**Kick-off: left five-finger robot hand**

Our customer runs humanoid robots in its own parts stores and repairs them itself. Its present grippers can't handle bins, bottles and tools made for people. It wants a dexterous hand with four fingers and a thumb, and will take 200 a year.

**What it must do**
- Carry 2 kg in the hooked fingers.
- Hold against 10 N on any fingertip's pad, and 15 N on the thumb's tip from the palm side or sideways.
- Pinch small parts between thumb and index finger.
- Make each movement, from fully open to fully shut, within 1.2 s when empty.
- Keep its grip when the robot's stop button cuts the supply.

**What it fits**
- The forearm ends in a flat face 55 mm across, with a hollow spigot 38 mm across and 9 mm long. The spigot has four radial M3 threads a quarter turn apart, 4.5 mm above the face. The hand should carry on the forearm's outline.
- The forearm is full. Everything that moves the hand must be in the hand.
- The arm gives 24 V at no more than 2 A, and RS485, through one four-pin M8 plug inside the spigot.

**Limits**
- Length from the mounting face to the longest fingertip: 250 mm.
- Width of the palm, without the thumb: 95 mm.
- Mass: 700 g.
- Dry indoor use, IP20.

**Repair and cost**
- Fingers will get broken. The customer's fitter must be able to change one within 45 minutes with hand tools, and must be able to replace single pieces of a finger afterwards.
- We aim to build the hand for 3,500 euros, with the first year's tooling spread over that year's 200 hands.

Processes and suppliers are open.

# The design

## What has to hold without power

The stop button sets the hardest case: the grip must stay with no supply. So each drive must lock itself or have a brake.

A finger whose joints bend together multiplies a load on its tip. When it is straight, the pad is 86 mm from the knuckle, and its travel per turn of the knuckle equals a lever of about 167 mm. 10 N there needs 10 × 0.167 = 1.7 N m at the knuckle. The 2 kg payload is easier: 4.9 N on each middle segment.

## Six drives for fifteen joints

| Option | At the brief's limits | Verdict |
|---|---|---|
| One small cylinder per joint | 15 × 30 g = 450 g of the 700 g; 15 × 6.6 W = 99 W of 48 W | too heavy, too much power |
| Geared motor at each knuckle | must hold 1.7 N m unpowered, so each needs a brake or a locking gear | more to buy and house |
| Tendons wound in the palm | a repaired finger must be threaded and tensioned again | slow repair |
| **Six screw cylinders and steel links** | 180 g; 6 × 6.6 = 39.6 W; the screws lock | chosen |

Each cylinder is a bought unit of 12 × 13.2 × 56.5 mm with 10 mm of stroke, 200 N of thrust and 10 mm/s. Its screw holds 400 N unpowered. It includes a position sensor, load cell and driver, so the joints need no sensors. Buying one type six times also serves the cost aim.

Four cylinders lie side by side in the palm at the fingers' pitch of 19.2 mm. The thumb's swing cylinder lies across the heel. Its bend cylinder rides on the swinging carrier, so no linkage has to cross the swing axis; only a lead does, with slack.

## A fist from one pull

The rod pulls a crank of 7.4 mm on the first segment. From 5° back to 80° shut it uses 9.9 mm of stroke. A crossed link of 36.2 mm from the knuckle bracket bends the middle joint to 82°, and a second of 22.3 mm bends the end joint to 62°. Shut, the fingertips reach the palm pad.

- **Rod, finger fully open:** the crank's lever is 6.1 mm. It holds 400 × 6.1 / 167 = 14.6 N at the pad. After 10 % friction it pushes with 180 × 6.1 / 167 = 6.6 N.
- **Long link:** 10 N on the pad puts about 240 N of push into it. At 2 × 2.6 mm it buckles at π² × 190,000 × 1.73 / 36.2² ≈ 2,500 N.
- **Middle hinge pin, 2.02 mm:** about 150 N a side, 1.65 mm from the cheek, gives 150 × 1.65 / 0.81 ≈ 306 MPa. A hardened dowel, which yields above 1,000 MPa, takes that.

Hinges run in flanged bronze bushes with 0.2 mm of end float. Torsion springs at the knuckle and end joint keep the rod and links against one side of their play.

## A thumb whose axes stand square

The thumb swings 90° about an axis along the palm, bends 50° across it, and has an end joint square to the bend axis. A flat link can't join two square axes, so a double ball link drives the end joint.

The swing crank has a lever of 4.8 mm at the open end of its travel, 5.0 mm at the other and 6.9 mm at best. The thumb's tip is 74 mm out. The drive pushes with 180 × 4.8 / 74 = 11.7 N at worst and holds 400 × 4.8 / 74 = 26 N. The bend crank's lever never falls below 10 mm and could press with 180 × 11.8 / 44 = 48 N, so its driver is still to be set to stop at 72 N on the load cell. After 10 % friction that leaves 65 × 10.2 / 44 = 15 N at the tip at worst and 65 × 11.8 / 44 = 17 N at best, about the swing's best.

## One frame takes the rods' pull

Finger brackets, cylinder posts and thumb all screw to one milled frame, so the covers stay out of the drives' load path. Ribs 4.6 mm wide stand between the cylinders with 0.7 mm to spare each side. If all four finger screws hold 400 N, the weakest section sees 1,600 × 7.7 / 159 + 1,600 / 140 ≈ 89 MPa, a third of the yield of 6061-T6.

With the hand level and loaded, the foot sees about 3.5 N m. Its four M3 screws are 6 mm from the tipping edge: 3,500 / 6 / 4 ≈ 146 N each.

## Pieces at 200 hands a year

Five moulds for the shells would cost 200 euros a hand in the first year, if a mould costs 8,000 euros. Sintering needs none and allows bosses and lips anywhere. The fingertips and their pads, at 800 a year, and the thumb's rubber tip do justify small moulds.

| Pieces | Material | Process, and what it asks |
|---|---|---|
| Back cover, palm shell, collar, two thumb covers | PA12 | sintered, painted; outer walls of about 1.5 mm or more |
| Palm frame, first and middle segments, thumb segment | 6061-T6 | milled; inside corners to suit the cutter |
| Wrist adapter, thumb boss, tip and thumb knuckles | 6061-T6 | turned, then drilled or milled |
| Middle knuckle | 6061-T6 | milled |
| Carrier, thumb bracket, swing anchor, tail posts | 7075-T6 | milled; small, loaded sections |
| Knuckle brackets, rod forks and eyes | 303 | milled |
| Links | hard-rolled 301 | laser cut, eyes reamed in a jig |
| Two knuckle tabs | 304 | laser cut |
| Shafts, anchor and lever pins | 420 | turned, hardened, ground |
| Bushes | phosphor bronze | turned in one chucking |
| Springs | spring steel | wound |
| Fingertips | ABS | injection moulded, then drilled across for a dowel |
| Thumb tip, tip pads | NBR | pressed in moulds |
| Palm pad | NBR | laser cut from sheet |
| Main board | FR4 | four layers |

Dowels, screws, clips, connectors, grommets and the ball link are bought.

## One plug in, six leads out

The M8 socket sits in the wrist adapter. A 66 × 29 mm board behind the frame converts 24 V to 12 V and feeds six keyed, fused sockets. Six drives at peak take 39.6 W, so the converter must reach about 83 % to stay within 48 W.

## Building it, and changing a finger

Each finger is built with its bracket, cylinder and post as one unit. The frame goes on the wrist adapter, then the fingers, thumb, board, palm shell and back cover.

A finger unit is held by four M2 screws from the back. The thumb and the board are fitted after the fingers, so in the plain reverse order they come off first. That makes 24 screws: 8 for the shells, 4 for the board, 8 for the thumb and 4 for the finger, all with one 1.5 mm key. On the bench, dowels are knocked out through their holes, and the two pins in blind holes unscrew.

Glue would tie each fingertip and each middle segment to its knuckle, so that neither could be changed alone. Both come off instead:

- **Middle segment:** two M1.6 × 3 screws, sunk in its sides, hold it on the knuckle's spigot and take the same key. With 10 N on the pad of a straight finger, the end joint pulls it with 57 N and tips it with 244 N mm over its back edge, 7 mm from the screws. That makes (57 + 244 / 7) / 2 = 46 N a screw, or 43 MPa across its core.
- **Fingertip:** its wall of 1.45 mm is too thin to sink a screw's head, so a 1.5 mm dowel runs across through wall and spigot. The same 10 N pulls on it with 10 × 10.2 / 9.7 = 10.5 N. The 3.2 mm² of ABS that hold it see 3.3 MPa, and ABS bears about 20 in shear.

## Against the brief

| Target | Verdict |
|---|---|
| 2 kg in hooked fingers | met: about 55 N at most on a rod that holds 400 N |
| 10 N on a fingertip | met: 14.6 N fully open, where the load's lever is longest |
| 15 N on the thumb | the drives hold it: the swing 26 N at its weakest end, and the bend 400 × 10.2 / 44 ≈ 93 N sideways; not yet shown for the ball link, which a palm-side load pulls with 15 × 18.6 / 4.5 ≈ 62 N: its supplier must confirm that |
| Thumb and index pinch | to be tested; the tips should meet about 16° from square |
| 1.2 s per movement, empty | met: 1.0 s at the cylinder's rated speed |
| Grip without supply | met: the screws lock themselves and hold 400 N, twice the thrust that closes the grip |
| 24 V, 2 A | to be tested: depends on the converter |
| RS485 through the M8 plug | to be tested with the arm: the socket's four pins carry 24 V, ground, A and B to the board's transceiver |
| Arm interface | met on the brief's sizes: bore 38.02 to 38.05 mm and 9.5 mm deep, four M3 at 4.5 mm, collar 55 mm; the customer must still give the spigot's tolerance |
| Length 250 mm | met: 219 mm |
| Palm 95 mm | met: 84 mm |
| 700 g | met on estimate: 590 g budgeted, nearer 610 g piece by piece |
| IP20 | met at the knuckles, whose open slots leave about 10 mm against the 12.5 mm that IP20 bars, but still let in dust and wire; the gap round the thumb's root must be measured over its swing |
| Nothing in the forearm | met: all six cylinders sit in the palm and thumb |
| Finger changed in 45 min | to be tested |
| Single pieces of a finger replaced | met: pinned pieces come apart, the middle segment comes off by two screws that carry 46 N each, and the fingertip by a dowel that carries 10.5 N; a worn pad changes with its fingertip, and a tab with its knuckle |
| 3,500 euros | not costed; six equal drives, sintered shells and laser-cut links serve it, but quotes for drives, pieces and moulds must be added up before release |

Three weak spots stay open. A straight finger pushes with only 6.6 N, although it holds more. The thumb's swing pushes with less than 15 N near both ends of its travel. We must ask the customer whether both are enough for its work; if not, the cylinders need more thrust. And everything rests on the cylinder's thrust, speed and holding force, which its supplier must confirm before we order.

design.py (build123d, millimetres) builds the pieces and their assembly, and ends with product, the parts list, where each made piece names the folder of its shop programs. Its other words: bodies: what moves as one, the first standing still; joins: how the copies of a body hold; joints: a tree, each at 0 in the pose drawn; loops: pins that close a linkage; springs: their two ends; cables: drawn only; order: each copy with the way it comes from, and how far; show: about six seconds of the product at work; stands: false if it is held, hung or bolted down; mounted: what a wall, door or bench holds; hosted: borne by the machine named in part_of; part_of: the larger machine; yearly: how many are made in a year; spec: the ratings, loads, sizes and flows of such a product; drives: what moves each axis; tools: tool points with their payload; tolerances: datums, sizes and fits that matter, by piece. Part 1 of 2:

FILE: design.py
"""Five-finger linkage hand, left: six electric cylinders move fifteen joints."""
import functools
import math

from build123d import *


# Pins and bushes
PIN_D, PIN_PRESS, RUN_D = 2.0, 0.02, 2.05   # the pins' seats, their oversize, and the holes that run on them
BUSH_D, BUSH_PRESS, BUSH_L, BUSH_BORE = 3.2, 0.03, 2.9, 2.07  # pressing closes the bore by 0.02
FLANGE_D, FLANGE_T = 4.4, 0.25
LEAD_IN, CORNER_R = 0.3, 1.6                # chamfer at a mouth; inside corner that a 3 mm cutter leaves
THREAD_DEPTH, TAP_DRILL, PITCH = {1.6: 3.7, 2: 4.2, 3: 6.5}, {1.6: 1.25, 2: 1.6, 2.5: 2.05, 3: 2.5}, {1.6: 0.35, 2: 0.4, 2.5: 0.45, 3: 0.5}
CLEARANCE_D = {1.6: 1.8, 2: 2.2, 3: 3.4}
SCREW_PIN_HEAD, SCREW_PIN_NECK, SCREW_PIN_TIP, SCREW_PIN_KEY = (2.5, 2.3), (1.9, 0.7), (1.4, 0.7), (1.3, 1.2)  # across and long
ANCHOR_PIN_L, ANCHOR_FLOOR, LEVER_PIN_L, LEVER_FLOOR = 13, -6.2, 7.5, -3.5  # screwed in from the thumb side, down on the floors of their holes
PILOT_D, PILOT_L = 1.9, 0.5                 # the drilled end of those holes

# Fingers: y toward the palm, z toward the tip, angles from +y toward +z, each piece about its own hinge
FINGERS = ("little", "ring", "middle", "index")
FINGER_PITCH, KNUCKLE_Y = 19.2, -5.2
FINGER_X = [(k - 1.5) * FINGER_PITCH for k in range(4)]
KNUCKLE_Z = (120, 123, 125.5, 120.5)
KNUCKLE_POSE = (6, 2.5, 0.5, -3)
KNUCKLE_OPEN, KNUCKLE_SHUT, MIDDLE_OPEN, END_OPEN = -5, 80, 2, 3  # shut, the fingertips reach the palm pad
FIRST_L, MIDDLE_L = 37.5, 24
FIRST_W, FIRST_R, FIRST_Z, FIRST_BLEND = 15, 4, (-6, 44.4), 12
FIRST_BACK = ((-7.2, -8), (-7.8, 20), (-7.5, 47))
FIRST_PALM = ((9, -8), (9, 6.5), (6.9, 13.5), (6.5, 47))
FIRST_ENDS = ((-2.5, FIRST_Z[0] + 5, 5), (1.2, FIRST_Z[0] + 8, 8), (9.2, 20), (1.6, FIRST_Z[1] - 5.2, 5.2), (-6.3, FIRST_Z[1] - 1.5, 1.5), (-9, 20))
SLOT_W, BACK_WALL_Z, PALM_WALL_Z = 9.1, (5.7, 33), (7.5, 30)
TUNNEL_Y, TUNNEL_R, ACCESS_D, ACCESS_BEND = (-6, 5.2), 3.1, 3.4, 9  # at that bend the lever pin stands amid its access hole
MIDDLE_W, MIDDLE_Y, MIDDLE_R = 13.5, (-6.7, 7.3), 5
MIDDLE_BAND, MIDDLE_TOP, FORK_W, FORK_Z = (7.9, 13), 29.1, 7.5, 18.6
MIDDLE_END = ((-8, 0), (9, 0), (9, MIDDLE_L - 4.2), (1.5, MIDDLE_TOP - 4, 4), (-5.8, MIDDLE_TOP - 1, 1))
KNUCKLE_W, KNUCKLE_R, TONGUE_Z, TONGUE_NOSE, FLARE = 8.4, 6, -3.7, -2.3, 1.8
SOCKET_Y, SOCKET_R, SPIGOT_TOP, SPIGOT_LEAD, GLUE, SPIGOT_PLAY = (-5.4, 5.6), 2.1, 17.6, 0.3, 0.05, 0.05
SEGMENT_SCREW, SEGMENT_SEAT, SEGMENT_SCREW_L = (0.3, 15.5), 4.75, 3  # M1.6 from both sides; the tips stay out of the short link's window
WINDOW_W, WINDOW_Y, WINDOW_Z = 3.2, (-4.5, 3.9), 3.2                 # the short link's way through the band
TIP_D, TIP_Y, TIP_BAND, TIP_L, TIP_FLARE = 14, 1, (6.3, 14.2), 17.6, 1
TIP_HUB_W, TIP_HUB_R = 6.8, 5.8
NAIL_SINK, NAIL_ROOT = 0.5, 3.8
CAP_WALL, CAP_SPIGOT = 1.45, 3
CAP_PIN, CAP_PIN_D, CAP_PIN_L, CAP_PIN_RUN = (2.7, 1.5), 1.5, 12, 1.53  # across the fingertip, toward the palm, where its ends lie under the skin
MOULDED_PLAY, SINTERED_PLAY = 0.05, 0.15    # more room a side in a moulded or sintered bore
PAD_SIZE, PAD_LAND, PAD_H = (6.4, 13), 0.5, 1.3
TAB_W, TAB_L, TAB_H = 3, 5, (0.5, 2.6)      # it ends on the knuckle's band, short of the segment

# Linkage: (radius, angle) of each pin about its hinge
CRANK = (7.4, 30)                           # on the first segment, pulled by the cylinder
GROUND = (3.8, -12)                         # on the bracket: foot of the long link
MIDDLE_LEVER = (3.8, 232)                   # on the middle knuckle: head of the long link
ANCHOR = (3.7, -5)                          # on the first segment: foot of the short link
TIP_LEVER = (4.5, 226)                      # on the tip knuckle: head of the short link
LINK_T, LINK_W, LINK_EYE, LINK_SLOT, SAW_D = 2, 2.6, 1.9, 2.2, 25
MIDDLE_SAW, TIP_SAW, TIP_SLOT, SWEEP_W = (7.6, -5.1), (6.1, -7.6), 3.8, 2.4
BRACKET_W, HUB_R, BRACKET_SLOT_Z, SHOULDER_Z, BRACKET_END = 5, 2.45, -3.1, -8, -17.8
BRACKET_BACK, BRACKET_FRONT, HORN_Z = -5, 2, 5.9
BRACKET_SCREWS, POST_SCREWS = (-10.5, -15.3), (-0.6, -5.4)
POST_W, POST_R, POST_END, POST_FOOT = 5, 2.6, -8.5, 4.5
ROD_FORK_L, ROD_FORK_W, ROD_FORK_GAP, ROD_FORK_BASE, ROD_FORK_EYE = 12, 8.8, 6.6, 4.4, 2.1
ROD_END_T, ROD_EYE_L, ROD_EYE_W, ROD_EYE_THREAD = 5, 7.5, 7, 4.7
SPRING_WIRE, SPRING_R, SPRING_TURNS, SPRING_PITCH, SPRING_LEGS, SPRING_LEAN, SPRING_FREE = 0.45, 3.3, 3, 0.46, (10.4, 9.5), 15, 48
END_WIRE, END_COIL_R, END_TURNS, END_PITCH, END_LEGS, END_LEAN, END_FREE = 0.5, 2.2, 5.38, 0.51, (6.5, 8), 113.5, 70  # 10 N mm open, 18 shut

# Cylinder, 12 x 13.2 x 56.5 retracted, from its tail pin
CASE_W, CASE_T, CASE_Z, TAIL_W, TAIL_GAP, TAIL_R = 13.2, 12, (4.5, 49), 10, 5.2, 2.5
ROD_D, ROD_L, ROD_HOME, STUD_L, STROKE = 4.5, 22, 50, 4, 10
TAIL_Y, TAIL_DROP, LEAD_AT = 1, 67.7, (3.8, 8)
THRUST, ROD_SPEED, EFFICIENCY = 200, 10, 0.9  # N (1.9 mN m, 28 to 1, lead 0.5, 30 % through gears and screw), mm/s, and what the pins' friction leaves
PAYLOAD_KG, THUMB_LOAD_KG = 2, 1

# Thumb: the carrier's x runs out from the swing axis; the segment's z runs along the thumb
SWING_AT, SWING_RANGE, SWING_CRANK, SWING_Z, SWING_TAIL = (30, 20), 90, (-4.9, -4.9), 50, (-32.5, 13.7)
PIVOT, THUMB_LEAN, BEND_RANGE, BASE_LEAN = (51.7, 84.2), 30, 50, 41
BEND_TAIL, BEND_CRANK, BEND_EAR_R, BEND_EAR_W = (8, 39.6), (11.8, 145), 2.7, 14
HUB_W, HUB_Z, ARM_W, ARM_FROM, HEAD_R, SPINE_OUT = 10, (34.2, 57.8), 7, 17, 5.5, 7.4
SWING_LUG_R, SWING_LUG_H, LUG_RELIEF_D, NOTCH_H, NOTCH_X = 2.4, 14, 4, 7.4, -2.2
SHAFT_D, GROUND_SHAFT_D, SHAFT_HEAD, SWING_FLOAT = 3, 2.99, (6, 1.8), 0.3
THUMB_BUSH_D, THUMB_BUSH_L, THUMB_BUSH_BORE, THUMB_FLANGE_D, THUMB_FLANGE_T = 5, 3.2, 3.05, 7, 0.4  # pressing closes the bore by 0.02
THUMB_L, THUMB_W, THUMB_R, THUMB_TOP, THUMB_HUB_R = 25.5, 17, 6, 30.3, 7.2
THUMB_NECK = ((0, 0, THUMB_HUB_R), (8.8, 9), (8.8, 40), (-8.8, 40), (-8.8, 9))
THUMB_END_CUT = ((-10, -10), (10, -10), (10, THUMB_L - 3), (1.2, THUMB_TOP - 4, 4), (-7.7, THUMB_TOP - 1, 1))
THUMB_GAP, THUMB_GAP_Z, THUMB_FORK_Z = 8, 11.5, 19.8
BALL_POCKET, BALL_POCKET_Y, BALL_ACCESS_D, KNOCK_OUT_D, BALL_ROOM = ((-FORK_W / 2, 5.6), (9, 21.8)), -2, 2.5, 1.3, 3
THUMB_TIP_D, THUMB_BAND, THUMB_TIP_L, THUMB_TONGUE, THUMB_FLARE = 18, (6, 10.8), 15.5, (-3.3, -5), 0.6
THUMB_NAIL_ROOT, NAIL_LINE, NAIL_LINE_W, NAIL_LINE_Z = 2.4, (4.9, -140, 54), 0.9, 11.3
CORE_FOOT_R, CORE_NOSE_R, CORE_NOSE_Z = 7.1, 5.2, 6.5  # the knuckle's core inside the rubber tip
BALL_GROUND, BALL_LEVER, BALL_D, BALL_W, BALL_SLOT, BALL_EAR_R = (7.5, 78), (5.8, 25), 4, 3.2, 3.6, 2.3
BOSS_D, BOSS_H, BOSS_R, BOSS_BORE, BOSS_SINK, BOSS_HOLE, BOSS_PIN = 16, 3.2, 1.5, 6.2, 2, 4.1, (5.4, 210)
SPOT_FACE_D, SPOT_FACE_Y = 3, -7.2          # under the boss, for its pin
PIVOT_SHAFT_L, PIVOT_THREAD, PIVOT_THREAD_L, KEY_AF, KEY_DEPTH = 18, (4, 0.5), 5.4, 2, 1.2
SWING_SHAFT_L, CLIP_GROOVE = 35, (2.3, 0.65)
COVER_W, COVER_R, COVER_OUT, COVER_WALL, COVER_ROOT, COVER_FLOOR = 21.6, 5, 10.2, 1.6, 7.6, 32.2
COVER_EAR, COVER_SCREWS = (-10.6, 9.2, 6.6), ((-9.8, 5.6), (-44, 4.3))
BRACKET_X, BRACKET_ARM, BRACKET_EYE, BRACKET_WEB_Y = (15, 21.7), 3.5, 4.3, 6.7
THUMB_BRACKET_SCREWS, ANCHOR_X, ANCHOR_Z, ANCHOR_STEP_Y, ANCHOR_SCREW = (34, 42, 50, 58), (-23.4, -15), (-POST_W / 2, 6), 10.4, 2.2
ANCHOR_CLEAR = 4.5                          # the little finger's post lifts out of its groove under the anchor

# Frame and board
FRAME_BACK, FRAME_FACE, SEAT_Y, RIB_Y, RIB_W = -10, -6.7, -7.3, 2, 4.6
FOOT_W, FOOT_Z, FOOT_SCREWS, FOOT_Y = 38, (16.5, 26), (-13, -5, 5, 13), -4
RIB_Z, GROOVE_R, SEAT_PLAY = (70, 108), 2.1, 0.05
BOARD_SIZE, BOARD_CORNER, BOARD_T, BOARD_Z, BOARD_LIFT = (66, 29), 1.5, 1.0, 87.5, 0.4
BOARD_HOLES = [(x, z) for z in (82.5, 98.5) for x in (-FINGER_PITCH, FINGER_PITCH)]
SOCKET_X = [*FINGER_X, -FINGER_PITCH, FINGER_PITCH]  # four fingers, thumb swing, thumb bend; the host's header is in the middle
LEAD_SOCKET, HOST_HEADER, SOCKET_INSET, PLUG_OUT = (5, 4.2, 2.9), (9.7, 6.1, 2), 0.7, 2.2  # JST SH and Molex Pico-Lock
LEAD_WINDOW_W, LEAD_WINDOW_Z, HOST_WINDOW, WINDOW_R = 9.6, (5.5, 96), ((4, 12.5), (29, 42)), 3.1
SWING_LEAD_HOLE, BEND_LEAD_HOLE, LEAD_HOLE_D = (-20.5, 43), (FINGER_PITCH, 65.8), 5.5  # a lead's plug passes through
GROMMET_BORE, GROMMET_D, GROMMET_LIP, HEAT_PAD = 2.6, 7.2, 0.6, (8, 14)

# Wrist: bore 38 +0.02/+0.05 for the arm's spigot, four radial M3
COLLAR_D, COLLAR_H, COLLAR_HOLE, RADIAL_Z = 55, 18, 6.3, 4.5
ADAPTER_D, ADAPTER_H, WRIST_BORE, WRIST_DEPTH, RECESS_D, RECESS_Z = 50, 17.5, 38.03, 9.5, 35, 12.7
RADIAL_D, RADIAL_SINK_D, RADIAL_SEAT, HOST_SOCKET_Y, HOST_THREAD, ADAPTER_EDGE = 3.5, 6, 22.5, 7.5, (8, 1), 0.5

# Shell rows: z, half width at the seam, depth in the middle, corner x, corner depth, corner rounding, wall
BACK_ROWS = (
    ((18, 27.5, 27.5, 22.5, 15.8, 7, 2.6), (22, 29, 23.5, 25.6, 16.5, 6, 2.3), (27, 31.6, 19.6, 29, 16.9, 5, 2),
     (33, 34.6, 17.4, 32.4, 17, 4.2, 1.8), (39.5, 37.6, 17, 35.6, 17, 3.8, 1.6)),
    ((39.5, 37.6, 17, 35.6, 17, 3.8, 1.6), (48, 39.8, 17, 38.1, 17, 3.8, 1.6), (58, 41.3, 17, 39.7, 17, 3.7, 1.5), (68, 41.9, 17, 40.6, 17, 3.6, 1.5),
     (78, 42, 17, 41, 17, 3.5, 1.5), (88, 41.8, 17, 41.1, 17, 3.5, 1.5), (98, 41.3, 17, 40.8, 17, 3.5, 1.5), (108, 40.1, 17, 39.7, 16.5, 3.5, 1.5),
     (118, 38.7, 16, 38.4, 14.7, 3.5, 1.5), (128, 37, 14, 36.8, 12.4, 3.5, 1.5)))
PALM_ROWS = (
    ((18, 27.5, 27.5, 27.5, 27.5, 27, 2.6), (22, 29, 26, 29, 26, 25, 2.3), (27, 31.6, 24.8, 31.6, 24.8, 21.3, 2),
     (33, 34.6, 23.7, 34.6, 23.7, 18.2, 1.8), (39.5, 37.6, 23.1, 37.6, 23.1, 16.5, 1.6)),
    ((39.5, 37.6, 23.1, 37.6, 23.1, 16.5, 1.6), (48, 39.8, 23.1, 39.8, 23.1, 16.5, 1.6), (58, 41.3, 22.6, 41.3, 22.6, 15.7, 1.6),
     (68, 41.9, 18.2, 41.9, 18.2, 9, 1.7), (78, 42, 13.5, 42, 13.5, 3, 1.5)),
    ((78, 42, 13.5, 42, 13.5, 3, 1.5), (88, 41.8, 13.5, 41.8, 13.5, 3, 1.5), (98, 41.3, 13.5, 41.3, 13.5, 3.5, 1.5), (108, 40.1, 13.5, 40.1, 13.5, 5, 1.5),
     (118, 38.7, 13.5, 38.7, 13.5, 7, 1.5), (128, 37, 13.5, 37, 13.5, 9, 1.5)))
ARCH = ((-44, 112), (-37, 115.5), (-23, 121), (-6, 124.3), (12, 124), (27, 121.4), (44, 116.4))
SHELL_WALL, PALM_Y, OPENING_W, OPENING_Y, TROUGH_DROP, TROUGH_R = 1.5, 13.5, 16.2, (-13.2, 11.3), 5.3, 3.5
BACK_SCREWS = tuple((side * x, z) for x, z in ((36, 64.5), (37.6, 99)) for side in (-1, 1))
PALM_SCREWS = tuple((side * x, z) for x, z in ((9, 23), (FINGER_PITCH, 105)) for side in (-1, 1))
SHELL_BOSS_D, SHELL_SINK_D, SHELL_HOLE_D, SHELL_GRIP = 5.2, 3.4, 1.9, 5
BACK_RESTS, PALM_RESTS, REST_D = ((-2, 58), (0, 107)), ((0, 92),), 4
THUMB_NOTCH, LIP_Z, SHELL_GAP = (22, 8.4, 28, 68.5), (44, 92), 0.2
PALM_PAD_W, PALM_PAD_Z, PALM_PAD_T, PALM_PAD_DROP = 65, 80, 1.5, 0.3

ON_FLOOR = (Align.CENTER, Align.CENTER, Align.MIN)
CUT, KEEP = Mode.SUBTRACT, Mode.INTERSECT


# Plane geometry of the linkages

def polar(radius, angle, about=(0, 0)):
    return (about[0] + radius * math.cos(math.radians(angle)), about[1] + radius * math.sin(math.radians(angle)))


def heading(a, b):
    return math.degrees(math.atan2(b[1] - a[1], b[0] - a[0]))


def link_length(span, foot, head, bend, follow):
    """The crossed link over a segment of that span, when its two hinges stand at bend and follow."""
    return math.dist(polar(foot[0], foot[1] + bend), polar(head[0], head[1] - follow, (0, span)))


def follower(span, foot, head, length, bend):
    """How far that link bends the next hinge."""
    start = polar(foot[0], foot[1] + bend)
    reach = math.dist(start, (0, span))
    swing = math.degrees(math.acos((head[0] ** 2 + reach ** 2 - length ** 2) / (2 * head[0] * reach)))
    return head[1] - heading((0, span), start) % 360 + swing


LONG_LINK = round(link_length(FIRST_L, GROUND, MIDDLE_LEVER, KNUCKLE_OPEN, MIDDLE_OPEN), 2)
SHORT_LINK = round(link_length(MIDDLE_L, ANCHOR, TIP_LEVER, MIDDLE_OPEN, END_OPEN), 2)
BALL_LINK = math.hypot(polar(*BALL_GROUND)[0], polar(*BALL_LEVER)[0], THUMB_L + polar(*BALL_LEVER)[1] - polar(*BALL_GROUND)[1])
TAIL_Z = [z - TAIL_DROP for z in KNUCKLE_Z]
ARM_Z = (HUB_Z[0] - THUMB_FLANGE_T - SWING_FLOAT / 2 - BRACKET_ARM, HUB_Z[1] + THUMB_FLANGE_T + SWING_FLOAT / 2 + BRACKET_ARM)
CLIP_AT = (ARM_Z[1] - ARM_Z[0]) / 2 + 0.05
THUMB_EAR = ((*polar(*BEND_CRANK), BEND_EAR_R), (0, 0, THUMB_HUB_R - 0.5), (-5, 11))
BEND_PIN = polar(BEND_CRANK[0], BEND_CRANK[1] - THUMB_LEAN, PIVOT)
BALL_PIN = polar(BALL_GROUND[0], BALL_GROUND[1] - THUMB_LEAN, PIVOT)
KNOCK_OUT_AT = polar(BOSS_D / 2 - KNOCK_OUT_D / 2 - 0.1, BALL_GROUND[1])
BEND_HEADING = heading(BEND_TAIL, BEND_PIN)
ANCHOR_SCREWS = [(sum(ANCHOR_X) / 2 + side * ANCHOR_SCREW, sum(ANCHOR_Z) / 2 + row * ANCHOR_SCREW) for row in (-1, 1) for side in (-1, 1)]
ANCHOR_AT = polar(*ANCHOR, (0, FIRST_L))
ACCESS_AT = polar(MIDDLE_LEVER[0], MIDDLE_LEVER[1] - ACCESS_BEND, (0, FIRST_L))


def finger_angles(knuckle):
    middle = follower(FIRST_L, GROUND, MIDDLE_LEVER, LONG_LINK, knuckle)
    return knuckle, middle, follower(MIDDLE_L, ANCHOR, TIP_LEVER, SHORT_LINK, middle)


def anchor_sweep():
    """The arc that the anchor pin runs through in the middle knuckle."""
    with BuildLine(mode=Mode.PRIVATE) as sweep_line:
        CenterArc((0, 0), ANCHOR[0], ANCHOR[1] + MIDDLE_OPEN, finger_angles(KNUCKLE_SHUT)[1] - MIDDLE_OPEN)
    return sweep_line.wire()


def on_base(along, out):
    """A point of the thumb's base, from the pivot: along the base's lean, and out toward its lower edge."""
    return polar(out, -BASE_LEAN, polar(along, 90 - BASE_LEAN, PIVOT))


def on_cylinder(along, out):
    """A point beside the bend cylinder, from its tail pin."""
    return polar(out, BEND_HEADING - 90, polar(along, BEND_HEADING, BEND_TAIL))


# Sketch helpers

def outline(*corners):
    """A face wrapped anticlockwise round circles (x, y, radius): no radius is a sharp corner, a negative one a hollow."""
    rings = [(Vector(c[0], c[1]), c[2] if len(c) > 2 else 0) for c in corners]
    runs = []
    for (a, ra), (b, rb) in zip(rings, rings[1:] + rings[:1]):
        way = math.atan2((b - a).Y, (b - a).X) - math.asin((rb - ra) / (b - a).length)
        out = Vector(math.sin(way), -math.cos(way))
        runs.append((a + out * ra, b + out * rb))
    edges = []
    for (a, b), (c, _) in zip(runs, runs[1:] + runs[:1]):
        edges.append(Edge.make_line(a, b))
        if (c - b).length > 1e-6:
            edges.append(Edge.make_tangent_arc(b, (b - a).normalized(), c))
    return Face(Wire(edges))


def span(u, v, radius=0):
    """A rectangle from u[0] to u[1] and v[0] to v[1]."""
    (a, b), (c, d) = sorted(u), sorted(v)
    return outline((a + radius, c + radius, radius), (b - radius, c + radius, radius), (b - radius, d - radius, radius), (a + radius, d - radius, radius))


def about(width):
    return (-width / 2, width / 2)


def slab(face, axis, start, end):
    """The face, drawn in the other two axes in their order, extruded along that axis."""
    low, high = sorted((start, end))
    plane = {"x": Plane.YZ.offset(low), "y": Plane.XZ.offset(-high), "z": Plane.XY.offset(low)}[axis]
    return Solid.extrude(plane * face, plane.z_dir * (high - low))


def disc(at, d):
    return Pos(*at) * Face(Wire.make_circle(d / 2))


def bores(places, d, axis, start, end):
    return [slab(disc(at, d), axis, start, end) for at in places]


def turned(*points):
    """A profile of (radius, z) revolved about z."""
    return Solid.revolve(Plane.XZ * Face(Wire.make_polygon(points)), 360, Axis.Z)


def reamed(places, d, axis, start, end, lead=LEAD_IN):
    """Through holes with a lead-in at both mouths."""
    r, length = d / 2, end - start
    hole = turned((0, -0.5), (r + lead, -0.5), (r + lead, 0), (r, lead), (r, length - lead), (r + lead, length), (r + lead, length + 0.5), (0, length + 0.5))
    plane = {"x": Plane.YZ.offset(start), "y": Plane.XZ.offset(-end), "z": Plane.XY.offset(start)}[axis]
    return [plane.location * Pos(*at) * hole for at in places]


def tapped(places, d, face, way, axis="y"):
    """Blind threads that start in a face and run that way, with the tap drill two pitches deeper."""
    deep = THREAD_DEPTH[d]
    return bores(places, d, axis, face, face + way * deep) + bores(places, TAP_DRILL[d], axis, face, face + way * (deep + 2 * PITCH[d]))


def screw_pin_hole(at, floor):
    """M2.5 in the thumb-side cheek, and reamed blind in the other."""
    return bores([at], SCREW_PIN_HEAD[0], "x", 0, FIRST_W) + bores([at], RUN_D, "x", floor + PILOT_L, 0) + bores([at], PILOT_D, "x", floor, 0)


# Finger

def first_segment_side():
    """The side view before its ends are rounded."""
    with BuildSketch() as side:
        with BuildLine():
            ThreePointArc(*FIRST_BACK)
            FilletPolyline(*FIRST_PALM, radius=FIRST_BLEND)
            Line(FIRST_BACK[0], FIRST_PALM[0])
            Line(FIRST_BACK[-1], FIRST_PALM[-1])
        make_face()
    return side.face()


def make_first_segment():
    side, (low, high) = first_segment_side(), FIRST_Z
    with BuildPart() as segment:
        with BuildSketch(Plane.YZ):
            add(side)
        extrude(amount=FIRST_W / 2, both=True)
        fillet([e for e in segment.edges() if e.bounding_box().size.Z > 1], FIRST_R)
        add(slab(outline(*FIRST_ENDS), "x", *about(FIRST_W + 2)), mode=KEEP)
        # Tunnel for the long link, and a fork at each end
        add(slab(span(about(SLOT_W), TUNNEL_Y, TUNNEL_R), "z", low - 1, high + 1), mode=CUT)
        for end, back, palm in zip((low - 1, high + 1), BACK_WALL_Z, PALM_WALL_Z):
            add(slab(span(about(SLOT_W), (-10, 10)), "z", end, back), mode=CUT)
            add(slab(span(about(SLOT_W), (0, 10)), "z", end, palm), mode=CUT)
        add(reamed([(0, 0), (0, FIRST_L)], PIN_D, "x", *about(FIRST_W)), mode=CUT)
        add(bores([polar(*CRANK)], PIN_D, "x", *about(FIRST_W)), mode=CUT)
        # The anchor pin screws into the thumb-side wall, and the lever pin goes in through it
        add(screw_pin_hole(ANCHOR_AT, ANCHOR_FLOOR) + bores([ACCESS_AT], ACCESS_D, "x", 0, FIRST_W), mode=CUT)
    return segment.part


def make_middle_knuckle():
    low, high = MIDDLE_BAND
    with BuildPart() as knuckle:
        # Hub, and the tongue that flares over the back of the joint
        nose = MIDDLE_Y[0] - FLARE
        heel = polar(KNUCKLE_R + CORNER_R + 0.01, 224)
        add(slab(outline((nose - 0.3, TONGUE_NOSE + 0.4), (nose + 1.1, TONGUE_Z), (*heel, -CORNER_R), (0, 0, KNUCKLE_R),
                         (KNUCKLE_R + CORNER_R, low - CORNER_R, -CORNER_R), (KNUCKLE_R + CORNER_R + 0.1, low), (8, high), (nose - 0.3, high)), "x", *about(KNUCKLE_W)))
        back = Pos(0, 0, low) * span(about(MIDDLE_W), (MIDDLE_Y[0], 20), MIDDLE_R)
        add(Solid.extrude(back, Vector(0, -FLARE, TONGUE_NOSE - low) * 1.5), mode=KEEP)
        add(slab(span(about(MIDDLE_W), MIDDLE_Y, MIDDLE_R), "z", low - CORNER_R - 1, low).fuse(slab(span(about(MIDDLE_W), (-20, KNUCKLE_R)), "z", -20, low)), mode=KEEP)
        # Band and spigot
        add(slab(span(about(MIDDLE_W), MIDDLE_Y, MIDDLE_R), "z", low, high))
        add(slab(span(about(FORK_W - 2 * SPIGOT_PLAY), (SOCKET_Y[0] + SPIGOT_PLAY, SOCKET_Y[1] - SPIGOT_PLAY), SOCKET_R), "z", high, SPIGOT_TOP))
        chamfer(knuckle.faces().sort_by(Axis.Z)[-1].edges(), SPIGOT_LEAD)
        # Room for both links; the ends of the curved slot are the joint's stops
        add(slab(span(about(WINDOW_W), WINDOW_Y, WINDOW_W / 2 - 0.05), "z", WINDOW_Z, SPIGOT_TOP), mode=CUT)
        add(bores([MIDDLE_SAW], SAW_D, "x", *about(LINK_SLOT)), mode=CUT)
        sweep_line = anchor_sweep()
        with BuildSketch(Plane.YZ):
            SlotArc(sweep_line, SWEEP_W)
        extrude(amount=KNUCKLE_W / 2, both=True, mode=CUT)
        add(reamed([(0, 0)], BUSH_D, "x", *about(KNUCKLE_W)) + screw_pin_hole(polar(*MIDDLE_LEVER), LEVER_FLOOR), mode=CUT)
        add(bores([SEGMENT_SCREW], 1.6, "x", *about(FORK_W)), mode=CUT)  # M1.6 in both walls of the spigot
    return knuckle.part


def make_middle_segment():
    with BuildPart() as segment:
        add(slab(span(about(MIDDLE_W), MIDDLE_Y, MIDDLE_R), "z", MIDDLE_BAND[1], MIDDLE_TOP))
        add(slab(outline(*MIDDLE_END), "x", *about(MIDDLE_W + 2)), mode=KEEP)
        add(slab(span(about(FORK_W), SOCKET_Y, SOCKET_R), "z", 0, MIDDLE_TOP), mode=CUT)
        add(slab(span(about(FORK_W), (-10, 10)), "z", FORK_Z, MIDDLE_TOP), mode=CUT)
        add(reamed([(0, MIDDLE_L)], PIN_D, "x", *about(MIDDLE_W)), mode=CUT)
        add(bores([SEGMENT_SCREW], CLEARANCE_D[1.6], "x", *about(MIDDLE_W)), mode=CUT)
        for side in (-1, 1):
            add(bores([SEGMENT_SCREW], SHELL_SINK_D, "x", side * SEGMENT_SEAT, side * MIDDLE_W), mode=CUT)
    return segment.part


def knuckle_blank(d, band, flare, nose, end):
    """The turned outline of a tip knuckle as (radius, z), from the band's top to the tongue's end."""
    r = d / 2
    return [(r, band[1]), (r, band[0]), (r + flare, nose), (r + flare - 1, end - 0.2), (r + flare - 1, -TIP_HUB_R - 0.2)]


TIP_SPIGOT_R, TIP_TOP = TIP_D / 2 - CAP_WALL - SPIGOT_PLAY, TIP_BAND[1] + CAP_SPIGOT
TIP_BLANK = [(TIP_SPIGOT_R - 0.4, TIP_TOP), (TIP_SPIGOT_R, TIP_TOP - 0.4), (TIP_SPIGOT_R, TIP_BAND[1]), *knuckle_blank(TIP_D, TIP_BAND, TIP_FLARE, TONGUE_NOSE, TONGUE_Z)]
THUMB_BLANK = knuckle_blank(THUMB_TIP_D, THUMB_BAND, THUMB_FLARE, *THUMB_TONGUE)


def tongued_band(blank, centre, low, side_view):
    """A turned blank, milled below its band to a hub and a tongue."""
    top = [point for point in blank if point[1] >= low]
    with BuildPart() as knuckle:
        add(Pos(0, centre) * turned((0, low), *blank[len(top) - 1:], (0, blank[-1][1])))
        add(slab(side_view, "x", *about(TIP_HUB_W)), mode=KEEP)
        add(Pos(0, centre) * turned((0, top[0][1]), *top, (0, low)))
    return knuckle.part


def make_tip_knuckle():
    low, lever = TIP_BAND[0], polar(*TIP_LEVER)
    heel = polar(LINK_EYE + CORNER_R + 0.01, 216, lever)
    blank = tongued_band(TIP_BLANK, TIP_Y, low, outline((-10, TONGUE_Z), (*heel, -CORNER_R), (*lever, LINK_EYE), (0, 0, TIP_HUB_R), (6.5, low + 1), (-10, low + 1)))
    with BuildPart() as knuckle:
        add(blank)
        add(bores([TIP_SAW], SAW_D, "x", *about(TIP_SLOT)), mode=CUT)  # for the short link and the end spring
        add(reamed([(0, 0)], BUSH_D, "x", *about(TIP_HUB_W)) + reamed([lever], PIN_D, "x", *about(TIP_HUB_W)), mode=CUT)
        add(bores([(TIP_Y + CAP_PIN[0], TIP_BAND[1] + CAP_PIN[1])], CAP_PIN_D - PIN_PRESS, "x", *about(TIP_D)), mode=CUT)
    return knuckle.part


PAD_SEAT = Plane((0, 4.6, 10.2), (1, 0, 0), (0, *polar(1, 19)))  # the flat on the palm side of a fingertip


def dome(radius, length, start):
    """Half an ellipsoid about z, whose equator lies a little under the rim for draft."""
    with BuildPart() as solid:
        with BuildSketch(Plane.XZ):
            with Locations((0, -0.5)):
                Ellipse(radius, length + 0.5)
            add(span((0, radius + 1), (start, length + 1)), mode=KEEP)
        revolve(axis=Axis.Z)
    return solid.part


def nailed_dome(radius, length, root):
    """A dome whose back is sunk above that root, as the bed of a nail."""
    skin = dome(radius, length, 0)
    nail = skin.cut(Pos(0, NAIL_SINK) * dome(radius, length, 0)).split(Plane.XY.offset(root), Keep.TOP)
    return skin.cut(nail)


def make_fingertip():
    bore, deep = TIP_D / 2 - CAP_WALL + MOULDED_PLAY, CAP_SPIGOT + 0.2
    skin = nailed_dome(TIP_D / 2, TIP_L, NAIL_ROOT).split(PAD_SEAT, Keep.BOTTOM)
    room = (Pos(0, NAIL_SINK / 2) * dome(bore - NAIL_SINK / 2, TIP_L - CAP_WALL, deep)).split(PAD_SEAT.offset(-CAP_WALL), Keep.BOTTOM)
    with BuildPart() as cap:
        add(skin)
        add(turned((0, 0), (bore + 0.01, 0), (bore - 0.025, deep), (bore - 0.8, deep + 1), (0, deep + 1)), mode=CUT)
        add(bores([CAP_PIN], CAP_PIN_RUN, "x", *about(TIP_D)), mode=CUT)
        add(room, mode=CUT)
    return cap.part


def make_tip_pad():
    wide, long = (size / 2 for size in PAD_SIZE)
    with BuildPart() as pad:
        with BuildSketch():
            Ellipse(wide, long)
        extrude(amount=PAD_LAND)
        for height, share in ((PAD_LAND, 1), (PAD_H - 0.3, 0.75), (PAD_H, 0.4)):
            with BuildSketch(Plane.XY.offset(height)):
                Ellipse(wide * share, long * share)
        loft()
    return pad.part


def make_knuckle_tab():
    with BuildPart() as tab:
        add(slab(outline((0, 0), (0, TAB_L), (-TAB_H[1] + 0.4, TAB_L - 0.4, 0.4), (-TAB_H[0], 0)), "x", *about(TAB_W)))
    return tab.part


def link(length):
    with BuildPart() as bar:
        with BuildSketch(Plane.YZ) as shape:
            add(span(about(LINK_W), (0, length)))
            with Locations((0, 0), (0, length)):
                Circle(LINK_EYE)
            fillet([v for v in shape.vertices() if abs(abs(v.X) - LINK_W / 2) < 1e-6], 2)
            with Locations((0, 0), (0, length)):
                Circle(RUN_D / 2, mode=CUT)
        extrude(amount=LINK_T / 2, both=True)
    return bar.part


def make_long_link():
    return link(LONG_LINK)


def make_short_link():
    return link(SHORT_LINK)


def screw_pin(length):
    """A ground pin with a threaded head, which lies under z = 0."""
    (head_d, head), (neck_d, neck), (tip_d, tip), r, edge = SCREW_PIN_HEAD, SCREW_PIN_NECK, SCREW_PIN_TIP, (PIN_D + PIN_PRESS) / 2, 0.2
    with BuildPart() as pin:
        add(turned((0, 0), (head_d / 2 - edge, 0), (head_d / 2, -edge), (head_d / 2, -head), (neck_d / 2, -head), (neck_d / 2, -head - neck), (r, -head - neck),
                   (r, tip - length), (tip_d / 2, -length), (0, -length)))
        with BuildSketch():
            RegularPolygon(SCREW_PIN_KEY[0] / 2, 6, major_radius=False)
        extrude(amount=-SCREW_PIN_KEY[1], mode=CUT)
    return pin.part


def make_anchor_pin():
    return screw_pin(ANCHOR_PIN_L)


def make_lever_pin():
    return screw_pin(LEVER_PIN_L)


def bush_profile(seat, length, flange_d, flange_t):
    """The outside of a flanged bush as (radius, z), from the flange to the lead-in."""
    r = (seat + BUSH_PRESS) / 2
    return [(flange_d / 2, flange_t), (flange_d / 2, 0), (r, 0), (r, LEAD_IN - length), (seat / 2 - 0.1, -length)]


BUSH_PROFILE = bush_profile(BUSH_D, BUSH_L, FLANGE_D, FLANGE_T)
THUMB_BUSH_PROFILE = bush_profile(THUMB_BUSH_D, THUMB_BUSH_L, THUMB_FLANGE_D, THUMB_FLANGE_T)


def make_bush():
    with BuildPart() as bush:  # its flange is the joint's thrust shim
        add(turned((BUSH_BORE / 2, FLANGE_T), *BUSH_PROFILE, (BUSH_BORE / 2, -BUSH_L)))
    return bush.part


def make_knuckle_bracket():
    seat = SEAT_Y - KNUCKLE_Y
    with BuildPart() as bracket:
        add(slab(outline((seat, BRACKET_END), (BRACKET_FRONT - 0.5, BRACKET_END + 0.5, 0.5), (BRACKET_FRONT + 2.1, -5, -2.1), (*polar(*GROUND), 2),
                         (BRACKET_BACK + 1.2, HORN_Z - 1.2, 1.2), (BRACKET_BACK, SHOULDER_Z), (seat, SHOULDER_Z)), "x", *about(BRACKET_W)))
        add(bores([(0, 0)], 2 * HUB_R, "x", *about(KNUCKLE_W)))
        add(slab(span((-10, 10), (BRACKET_SLOT_Z, 10)), "x", *about(LINK_SLOT)), mode=CUT)
        add(reamed([(0, 0)], BUSH_D, "x", *about(KNUCKLE_W)) + reamed([polar(*GROUND)], PIN_D, "x", *about(BRACKET_W)), mode=CUT)
        add(bores([(0, z) for z in BRACKET_SCREWS], 2, "y", seat, BRACKET_FRONT), mode=CUT)  # M2
    return bracket.part


def torsion_spring(wire_d, radius, turns, pitch, legs):
    """Wound about z, with a straight leg at each end."""
    with BuildPart() as spring:
        with BuildLine() as wire:
            coil = Helix(pitch, turns * pitch, radius)
            Line(coil @ 0 - (coil % 0) * legs[0], coil @ 0)
            Line(coil @ 1, coil @ 1 + (coil % 1) * legs[1])
        with BuildSketch(Plane(coil @ 0 - (coil % 0) * legs[0], z_dir=coil % 0)):
            Circle(wire_d / 2)
        sweep(path=wire.wire())
    return spring.part


def make_knuckle_spring():
    """One leg presses the first segment open, the other bears on the frame."""
    return torsion_spring(SPRING_WIRE, SPRING_R, SPRING_TURNS, SPRING_PITCH, SPRING_LEGS)


def make_end_spring():
    """It rides on the end joint's bushes and presses the tip open, which keeps both links against one side of their play."""
    return torsion_spring(END_WIRE, END_COIL_R, END_TURNS, END_PITCH, END_LEGS)


def make_left_hand_spring():
    right_hand = make_knuckle_spring()
    with BuildPart() as spring:
        add(right_hand)
        mirror(about=Plane.XY, mode=Mode.REPLACE)
    return spring.part


def make_rod_fork():
    with BuildPart() as fork:
        add(slab(outline((-ROD_END_T / 2, 0), (ROD_END_T / 2, 0), (ROD_END_T / 2, ROD_FORK_BASE), (0, ROD_FORK_L, ROD_FORK_EYE), (-ROD_END_T / 2, ROD_FORK_BASE)), "x", *about(ROD_FORK_W)))
        add(slab(span(about(ROD_FORK_GAP), about(10)), "z", ROD_FORK_BASE, 20), mode=CUT)
        add(bores([(0, ROD_FORK_L)], RUN_D, "x", *about(ROD_FORK_W)), mode=CUT)
        add(bores([(0, 0)], 3, "z", 0, ROD_FORK_BASE), mode=CUT)  # M3
    return fork.part


def make_rod_eye():
    with BuildPart() as eye:
        add(slab(outline((-ROD_END_T / 2, 0), (ROD_END_T / 2, 0), (0, ROD_EYE_L, ROD_END_T / 2)), "x", *about(ROD_EYE_W)))
        add(bores([(0, ROD_EYE_L)], RUN_D, "x", *about(ROD_EYE_W)), mode=CUT)
        add(bores([(0, 0)], 3, "z", 0, ROD_EYE_THREAD) + bores([(0, 0)], TAP_DRILL[3], "z", 0, ROD_EYE_THREAD + 2 * PITCH[3]), mode=CUT)  # M3
    return eye.part


def make_tail_post():
    seat = SEAT_Y - TAIL_Y
    with BuildPart() as post:
        add(slab(outline((seat, POST_END), (seat + POST_FOOT - 1, POST_END + 1, 1), (seat + POST_FOOT + 2.1, -POST_R - 2.1, -2.1), (0, 0, POST_R), (seat, POST_R)), "x", *about(POST_W)))
        add(reamed([(0, 0)], PIN_D, "x", *about(POST_W)), mode=CUT)
        add(tapped([(0, POST_SCREWS[0])], 2, seat, 1) + bores([(0, POST_SCREWS[1])], 2, "y", seat, seat + POST_FOOT + 1), mode=CUT)  # M2
    return post.part


# Thumb

def make_thumb_bush():
    with BuildPart() as bush:  # its flange takes the thrust, and leads the fork on
        add(turned((THUMB_BUSH_BORE / 2, THUMB_FLANGE_T), *THUMB_BUSH_PROFILE, (THUMB_BUSH_BORE / 2, -THUMB_BUSH_L)))
        chamfer(bush.faces().sort_by(Axis.Z)[-1].edges(), LEAD_IN)
    return bush.part


def make_thumb_carrier():
    low, high = HUB_Z
    half, lug, pocket = HUB_W / 2, about(SWING_LUG_H), CASE_T / 2 + 0.6
    with BuildPart() as carrier:
        throat = (half + CORNER_R, on_cylinder(POST_R + CORNER_R, -4.7)[1])
        add(slab(outline((-half, low), (16.7, low + 3, 3), (*on_base(-9, SPINE_OUT - 3), 3), (*BALL_PIN, BALL_EAR_R), (*PIVOT, HEAD_R),
                         (*on_cylinder(54, pocket - 3), -3), (*on_cylinder(POST_R + CORNER_R, pocket - CORNER_R), -CORNER_R), (*throat, -CORNER_R), (half, high), (-half, high)), "y", -half, half))
        for side in (-1, 1):
            add(slab(span((ARM_FROM, 70), (0, 100)), "y", side * ARM_W / 2, side * half), mode=CUT)
            add(slab(outline((*BEND_TAIL, TAIL_R + 0.5), (*on_cylinder(4, 0), TAIL_R + 0.5)), "y", side * POST_W / 2, side * half), mode=CUT)
        # Crank ears of the swing cylinder, with the notch for its rod eye
        x, y = SWING_CRANK
        add(slab(outline((x, y, SWING_LUG_R), (1, -half + 0.1), (0, 0), (-half + 0.1, 1)), "z", SWING_Z + lug[0], SWING_Z + lug[1]))
        add(slab(span((-10, NOTCH_X), about(20)), "z", SWING_Z - NOTCH_H / 2, SWING_Z + NOTCH_H / 2), mode=CUT)
        add(bores([SWING_CRANK], LUG_RELIEF_D, "z", low, SWING_Z + lug[0]) + bores([SWING_CRANK], LUG_RELIEF_D, "z", SWING_Z + lug[1], high), mode=CUT)
        add(reamed([SWING_CRANK], PIN_D, "z", SWING_Z + lug[0], SWING_Z + lug[1]), mode=CUT)
        # Seats of the bushes for swing and bend, and the slot for the ball link
        add(reamed([(0, 0)], THUMB_BUSH_D, "z", low, high) + reamed([PIVOT], THUMB_BUSH_D, "y", *about(ARM_W)), mode=CUT)
        add(reamed([BEND_TAIL], PIN_D, "y", *about(POST_W)) + reamed([BALL_PIN], PIN_D, "y", *about(ARM_W)), mode=CUT)
        add(bores([BALL_SAW], SAW_D, "y", *about(BALL_SLOT)), mode=CUT)
        add(bores([on_base(*at) for at in COVER_SCREWS], 1.6, "y", -half, half), mode=CUT)  # M1.6
    return carrier.part


BALL_SAW = polar(BALL_GROUND[0] - BALL_ROOM + SAW_D / 2, BALL_GROUND[1] - THUMB_LEAN, PIVOT)


def make_thumb_bracket():
    left, right = BRACKET_X
    with BuildPart() as bracket:
        add(slab(outline((left, SEAT_Y), (right, SEAT_Y), (right + 4.1, 7.2, -4.1), (*SWING_AT, BRACKET_EYE), (left + 4, 9, 4)), "z", *ARM_Z))
        add(slab(span((0, 40), (BRACKET_WEB_Y, 30)), "z", ARM_Z[0] + BRACKET_ARM, ARM_Z[1] - BRACKET_ARM), mode=CUT)
        add(reamed([SWING_AT], SHAFT_D, "z", *ARM_Z), mode=CUT)
        add(tapped([((left + right) / 2, z) for z in THUMB_BRACKET_SCREWS], 2, SEAT_Y, 1), mode=CUT)
    return bracket.part


def make_swing_anchor():
    left, right = ANCHOR_X
    x, y = SWING_TAIL
    with BuildPart() as anchor:
        add(slab(outline((left, SEAT_Y), (right, SEAT_Y), (right - 3, 4.2, 3), (x + POST_R + CORNER_R, 7.2 + CORNER_R, -CORNER_R), (x, y, POST_R),
                         (x - POST_R + 3, ANCHOR_CLEAR + 3, 3), (left - CORNER_R, ANCHOR_CLEAR - CORNER_R, -CORNER_R)), "z", *ANCHOR_Z))
        add(slab(span((-40, 0), (ANCHOR_STEP_Y, 20)), "z", POST_W / 2, ANCHOR_Z[1]), mode=CUT)
        add(reamed([SWING_TAIL], PIN_D, "z", *about(POST_W)), mode=CUT)
        add(tapped(ANCHOR_SCREWS, 2, SEAT_Y, 1), mode=CUT)
    return anchor.part


def make_thumb_segment():
    half, crank = THUMB_W / 2, polar(*BEND_CRANK)
    with BuildPart() as segment:
        add(slab(span(about(THUMB_W), about(THUMB_W), THUMB_R), "z", -half, THUMB_TOP))
        add(slab(outline(*THUMB_NECK), "y", -10, 10), mode=KEEP)
        add(slab(outline(*THUMB_END_CUT), "x", -10, 10), mode=KEEP)
        add(slab(outline(*THUMB_EAR), "y", *about(BEND_EAR_W)))
        # The two forks stand square to each other; a pocket on the palm side joins them for the ball link
        add(slab(span((-15, 15), (-10, THUMB_GAP_Z)), "y", *about(THUMB_GAP)), mode=CUT)
        add(slab(span(about(FORK_W), (THUMB_FORK_Z, 40), CORNER_R), "y", -10, 10), mode=CUT)
        add(slab(span(*BALL_POCKET, 2.1), "y", BALL_POCKET_Y, 10), mode=CUT)
        add(bores([(0, 0)], SHAFT_D, "y", -10, 10) + bores([crank], PIN_D, "y", -10, 10), mode=CUT)
        add(bores([(0, 0)], PIVOT_THREAD[0], "y", -10, 0), mode=CUT)  # M4 x 0.5 in the back cheek only, so that the shaft doesn't draw the fork shut
        add(bores([polar(*BOSS_PIN)], RUN_D, "y", -10, 0) + bores([polar(*BOSS_PIN)], SPOT_FACE_D, "y", -10, SPOT_FACE_Y), mode=CUT)
        # The ball link's pin goes in from the palm side, and is knocked out from under the boss
        add(bores([polar(*BALL_GROUND)], BALL_ACCESS_D, "y", 0, 10) + bores([KNOCK_OUT_AT], KNOCK_OUT_D, "y", -10, 0), mode=CUT)
        add(reamed([(0, THUMB_L)], PIN_D, "x", -half, half), mode=CUT)
    return segment.part


def thumb_core(grow=0):
    """The cone with a ball nose that carries the thumb's rubber tip, that much larger."""
    with BuildPart() as core:
        with BuildSketch(Plane.XZ):
            add(outline((-CORE_FOOT_R - grow, 0), (CORE_FOOT_R + grow, 0), (0, CORE_NOSE_Z, CORE_NOSE_R + grow)))
            add(span((0, THUMB_TIP_D), (0, THUMB_TIP_L)), mode=KEEP)
        revolve(axis=Axis.Z)
    return core.part


def make_thumb_knuckle():
    low, ball = THUMB_BAND[0], polar(*BALL_LEVER)
    side_view = outline((-12, THUMB_TONGUE[1] + 0.1), (-6.5, THUMB_TONGUE[1] + 1.1, 1), (0, 0, 3.6), (*ball, BALL_EAR_R), (ball[0] + BALL_EAR_R, low + 1), (-12, low + 1))
    blank, core = tongued_band(THUMB_BLANK, 0, low, side_view), Pos(0, 0, THUMB_BAND[1]) * thumb_core()
    with BuildPart() as knuckle:
        add([blank, core])
        add(slab(span(about(BALL_SLOT), (-10, low), CORNER_R), "y", ball[0] - BALL_ROOM, 12), mode=CUT)
        add(reamed([(0, 0)], BUSH_D, "x", *about(TIP_HUB_W)) + reamed([ball], PIN_D, "x", *about(TIP_HUB_W)), mode=CUT)
    return knuckle.part


def make_thumb_tip():
    """Rubber all round, so that it grips with crown and flank alike."""
    skin, room = nailed_dome(THUMB_TIP_D / 2, THUMB_TIP_L, THUMB_NAIL_ROOT), thumb_core(GLUE)
    with BuildPart() as tip:
        add(skin)
        add(room, mode=CUT)
        with BuildSketch(Plane.XY.offset(NAIL_LINE_Z)):
            with BuildLine(mode=Mode.PRIVATE) as nail:
                CenterArc((0, 0), *NAIL_LINE)
            SlotArc(nail.wire(), NAIL_LINE_W)
        extrude(amount=THUMB_TIP_L, mode=CUT)
    return tip.part


def make_thumb_boss():
    with BuildPart() as boss:
        Cylinder(BOSS_D / 2, BOSS_H, align=ON_FLOOR)
        fillet(boss.edges().sort_by(Axis.Z)[-1], BOSS_R)
        with Locations((0, 0, BOSS_H)):
            CounterBoreHole(BOSS_HOLE / 2, BOSS_BORE / 2, BOSS_SINK)
        with Locations((BOSS_PIN[0], 0)):
            Hole(PIN_D / 2)
    return boss.part


def make_pivot_shaft():
    r, thread_r, head, top = GROUND_SHAFT_D / 2, PIVOT_THREAD[0] / 2, SHAFT_HEAD[0] / 2, SHAFT_HEAD[1]
    with BuildPart() as shaft:  # threaded M4 x 0.5 under its head
        add(turned((0, top), (head - LEAD_IN, top), (head, top - LEAD_IN), (head, 0), (thread_r, 0), (thread_r, LEAD_IN - PIVOT_THREAD_L), (thread_r - LEAD_IN, -PIVOT_THREAD_L),
                   (r, -PIVOT_THREAD_L), (r, LEAD_IN - PIVOT_SHAFT_L), (r - LEAD_IN, -PIVOT_SHAFT_L), (0, -PIVOT_SHAFT_L)))
        with BuildSketch(Plane.XY.offset(SHAFT_HEAD[1])):
            RegularPolygon(KEY_AF / 2, 6, major_radius=False)
        extrude(amount=-KEY_DEPTH, mode=CUT)
    return shaft.part


def make_swing_shaft():
    r, end, root = GROUND_SHAFT_D / 2, SWING_SHAFT_L / 2, CLIP_GROOVE[0] / 2
    half = [(r, CLIP_AT), (root, CLIP_AT), (root, CLIP_AT + CLIP_GROOVE[1]), (r, CLIP_AT + CLIP_GROOVE[1]), (r, end - LEAD_IN), (r - LEAD_IN, end), (0, end)]
    with BuildPart() as shaft:  # grooves for DIN 6799 clips
        add(turned(*half, *[(x, -z) for x, z in reversed(half)]))
    return shaft.part


def cover_body(inset):
    """The palm-side half of the thumb's base, that far inside its skin; it runs on past both open ends."""
    ear = (PIVOT[0] + COVER_EAR[0], PIVOT[1] + COVER_EAR[1], COVER_EAR[2] - inset)
    shape = outline((2.9, COVER_FLOOR + 6, 6 - inset), (15.9, COVER_FLOOR + 6, 6 - inset), (*on_base(-3, COVER_OUT - 6), 6 - inset), ear)
    with BuildPart() as solid:
        add(slab(shape, "y", -inset, COVER_W / 2 - inset))
        fillet(solid.faces().sort_by(Axis.Y)[-1].edges(), COVER_R - inset)
    return solid.part


@functools.cache
def make_thumb_front_cover():
    skin, screws = cover_body(0), [on_base(*at) for at in COVER_SCREWS]
    room = cover_body(COVER_WALL).cut(*bores(screws, SHELL_BOSS_D, "y", ARM_W / 2, COVER_W))
    shut = 90 - THUMB_LEAN + BEND_RANGE
    edge = polar(THUMB_W / 2 + 0.6, shut + 90, PIVOT)
    with BuildPart() as cover:
        add(skin)
        add(room, mode=CUT)
        add(slab(span((-20, COVER_ROOT), (0, 100)), "y", -1, COVER_W), mode=CUT)
        # Open between the ears for the segment's swing, and notched round the boss
        add(slab(outline(on_base(-5, 15), on_base(30, 15), polar(40, shut, edge), edge, on_base(-5, 0)), "y", -1, THUMB_W / 2 + 0.4), mode=CUT)
        add(slab(outline((*PIVOT, BOSS_D / 2 + 0.6), (*on_base(6, 6), BOSS_D / 2 + 0.6)), "y", -1, COVER_W), mode=CUT)
        add(bores(screws, SHELL_HOLE_D, "y", 0, COVER_W) + bores(screws, SHELL_SINK_D, "y", ARM_W / 2 + SHELL_GRIP, COVER_W), mode=CUT)
    return cover.part


def make_thumb_back_cover():
    front = make_thumb_front_cover()
    with BuildPart() as cover:
        add(front)
        mirror(about=Plane.XZ, mode=Mode.REPLACE)
    return cover.part

# Palm

def make_palm_frame():
    tops = [z + SHOULDER_Z for z in KNUCKLE_Z]
    (low_x, low_z), (high_x, high_z) = BACK_SCREWS[1], BACK_SCREWS[3]
    flank = [(FOOT_W / 2, FOOT_Z[0]), (FOOT_W / 2 + 3.1, 23, -3.1), (27, 40, 6), (low_x - 1.7, low_z - 1, 4), (high_x - 1.4, high_z, 3)]
    crown = [(33, tops[3] - 2, 2), (FINGER_PITCH + 2.1, tops[3] + 2.1, -2.1), (FINGER_PITCH - 2, tops[2] - 2, 2), (4, tops[2] - 2, 2), (-1, tops[1] + 2.1, -2.1),
             (-FINGER_PITCH + 3.5, tops[1] - 2, 2), (-FINGER_PITCH - 2.1, tops[0] + 2.1, -2.1), (-33, tops[0] - 2, 2)]
    with BuildPart() as frame:
        add(slab(outline(*flank, *crown, *[(-c[0], *c[1:]) for c in reversed(flank)]), "y", FRAME_BACK, FRAME_FACE))
        # Foot, ribs between the cylinders, and pads for the board
        rib, foot = RIB_W / 2, FOOT_W / 2
        add(slab(outline((-foot, FOOT_Z[0]), (foot, FOOT_Z[0]), (foot - 3, FOOT_Z[1] - 3, 3), (rib + 3.1, FOOT_Z[1] + 3.1, -3.1), (0, RIB_Z[1] - rib, rib),
                         (-rib - 3.1, FOOT_Z[1] + 3.1, -3.1), (3 - foot, FOOT_Z[1] - 3, 3)), "y", FRAME_FACE, RIB_Y))
        for x in (-FINGER_PITCH, FINGER_PITCH):
            add(slab(outline((x, RIB_Z[0] + rib, rib), (x, RIB_Z[1] - rib, rib)), "y", FRAME_FACE, RIB_Y))
        add(bores(BOARD_HOLES, 4.6, "y", FRAME_BACK - BOARD_LIFT, FRAME_BACK))
        # Grooves that locate brackets and posts, their screw holes, and windows for the leads
        add([slab(span(*seat, GROOVE_R), "y", SEAT_Y, FRAME_FACE) for seat in FRAME_SEATS], mode=CUT)
        add([slab(span(*window, WINDOW_R), "y", FRAME_BACK, FRAME_FACE) for window in FRAME_WINDOWS], mode=CUT)
        add(bores([SWING_LEAD_HOLE, BEND_LEAD_HOLE], LEAD_HOLE_D, "y", FRAME_BACK, FRAME_FACE) + bores(FRAME_SCREWS, CLEARANCE_D[2], "y", FRAME_BACK, FRAME_FACE), mode=CUT)
        add(bores(BACK_SCREWS, 1.6, "y", FRAME_BACK, FRAME_FACE) + tapped(PALM_SCREWS, 1.6, RIB_Y, -1), mode=CUT)
        add(tapped(BOARD_HOLES, 2, FRAME_BACK - BOARD_LIFT, 1) + tapped([(x, FOOT_Y) for x in FOOT_SCREWS], 3, FOOT_Z[0], 1, "z"), mode=CUT)
    return frame.part


def around(middle, width):
    return (middle - width / 2, middle + width / 2)


FRAME_SEATS = ([(around(x, BRACKET_W + SEAT_PLAY), (z + BRACKET_END - GROOVE_R, z)) for x, z in zip(FINGER_X, KNUCKLE_Z)]
               + [(around(x, POST_W + SEAT_PLAY), (z + POST_END - GROOVE_R, z + POST_R + GROOVE_R)) for x, z in zip(FINGER_X, TAIL_Z)]
               + [((BRACKET_X[0] - SEAT_PLAY / 2, BRACKET_X[1] + SEAT_PLAY / 2), (ARM_Z[0] - GROOVE_R, ARM_Z[1] + GROOVE_R)),
                  ((ANCHOR_X[0] - GROOVE_R, ANCHOR_X[1] + GROOVE_R), (SWING_Z + ANCHOR_Z[0] - SEAT_PLAY / 2, SWING_Z + ANCHOR_Z[1] + SEAT_PLAY / 2))])
FRAME_WINDOWS = ([(around(x, LEAD_WINDOW_W), (z + LEAD_WINDOW_Z[0], LEAD_WINDOW_Z[1])) for x, z in zip(FINGER_X, TAIL_Z)]
                 + [([side * x for x in HOST_WINDOW[0]], HOST_WINDOW[1]) for side in (-1, 1)])
FRAME_SCREWS = ([(x, z + dz) for x, z in zip(FINGER_X, KNUCKLE_Z) for dz in BRACKET_SCREWS] + [(x, z + dz) for x, z in zip(FINGER_X, TAIL_Z) for dz in POST_SCREWS]
                + [(sum(BRACKET_X) / 2, z) for z in THUMB_BRACKET_SCREWS] + [(x, SWING_Z + z) for x, z in ANCHOR_SCREWS])
ADAPTER_BORE = [(WRIST_BORE / 2 + ADAPTER_EDGE, 0), (WRIST_BORE / 2, ADAPTER_EDGE), (WRIST_BORE / 2, WRIST_DEPTH), (RECESS_D / 2, WRIST_DEPTH), (RECESS_D / 2, RECESS_Z)]


def make_wrist_adapter():
    r = ADAPTER_D / 2
    with BuildPart() as adapter:
        add(turned(*ADAPTER_BORE, (0, RECESS_Z), (0, ADAPTER_H), (r - ADAPTER_EDGE, ADAPTER_H), (r, ADAPTER_H - ADAPTER_EDGE), (r, ADAPTER_EDGE), (r - ADAPTER_EDGE, 0)))
        add(slab(span((-r, r), (FRAME_BACK - SEAT_PLAY / 2, RIB_Y + SEAT_PLAY / 2)), "z", FOOT_Z[0], ADAPTER_H), mode=CUT)
        add(bores([(x, FOOT_Y) for x in FOOT_SCREWS], CLEARANCE_D[3], "z", RECESS_Z, ADAPTER_H) + bores([(0, HOST_SOCKET_Y)], HOST_THREAD[0], "z", RECESS_Z, ADAPTER_H), mode=CUT)  # M8 x 1
        for axis in "xy":
            add(bores([(0, RADIAL_Z)], RADIAL_D, axis, -r, r), mode=CUT)
            for side in (-1, 1):
                add(bores([(0, RADIAL_Z)], RADIAL_SINK_D, axis, side * RADIAL_SEAT, side * r), mode=CUT)
    return adapter.part


def make_collar():
    r, bore, top = COLLAR_D / 2, ADAPTER_D / 2 + GLUE + SINTERED_PLAY, COLLAR_H - SHELL_GAP
    with BuildPart() as collar:
        add(turned((bore + 0.4, 0), (r - 0.3, 0), (r, 0.3), (r, top), (bore, top), (bore, 0.4)))
        for axis in "xy":
            add(bores([(0, RADIAL_Z)], COLLAR_HOLE, axis, -r, r), mode=CUT)
    return collar.part
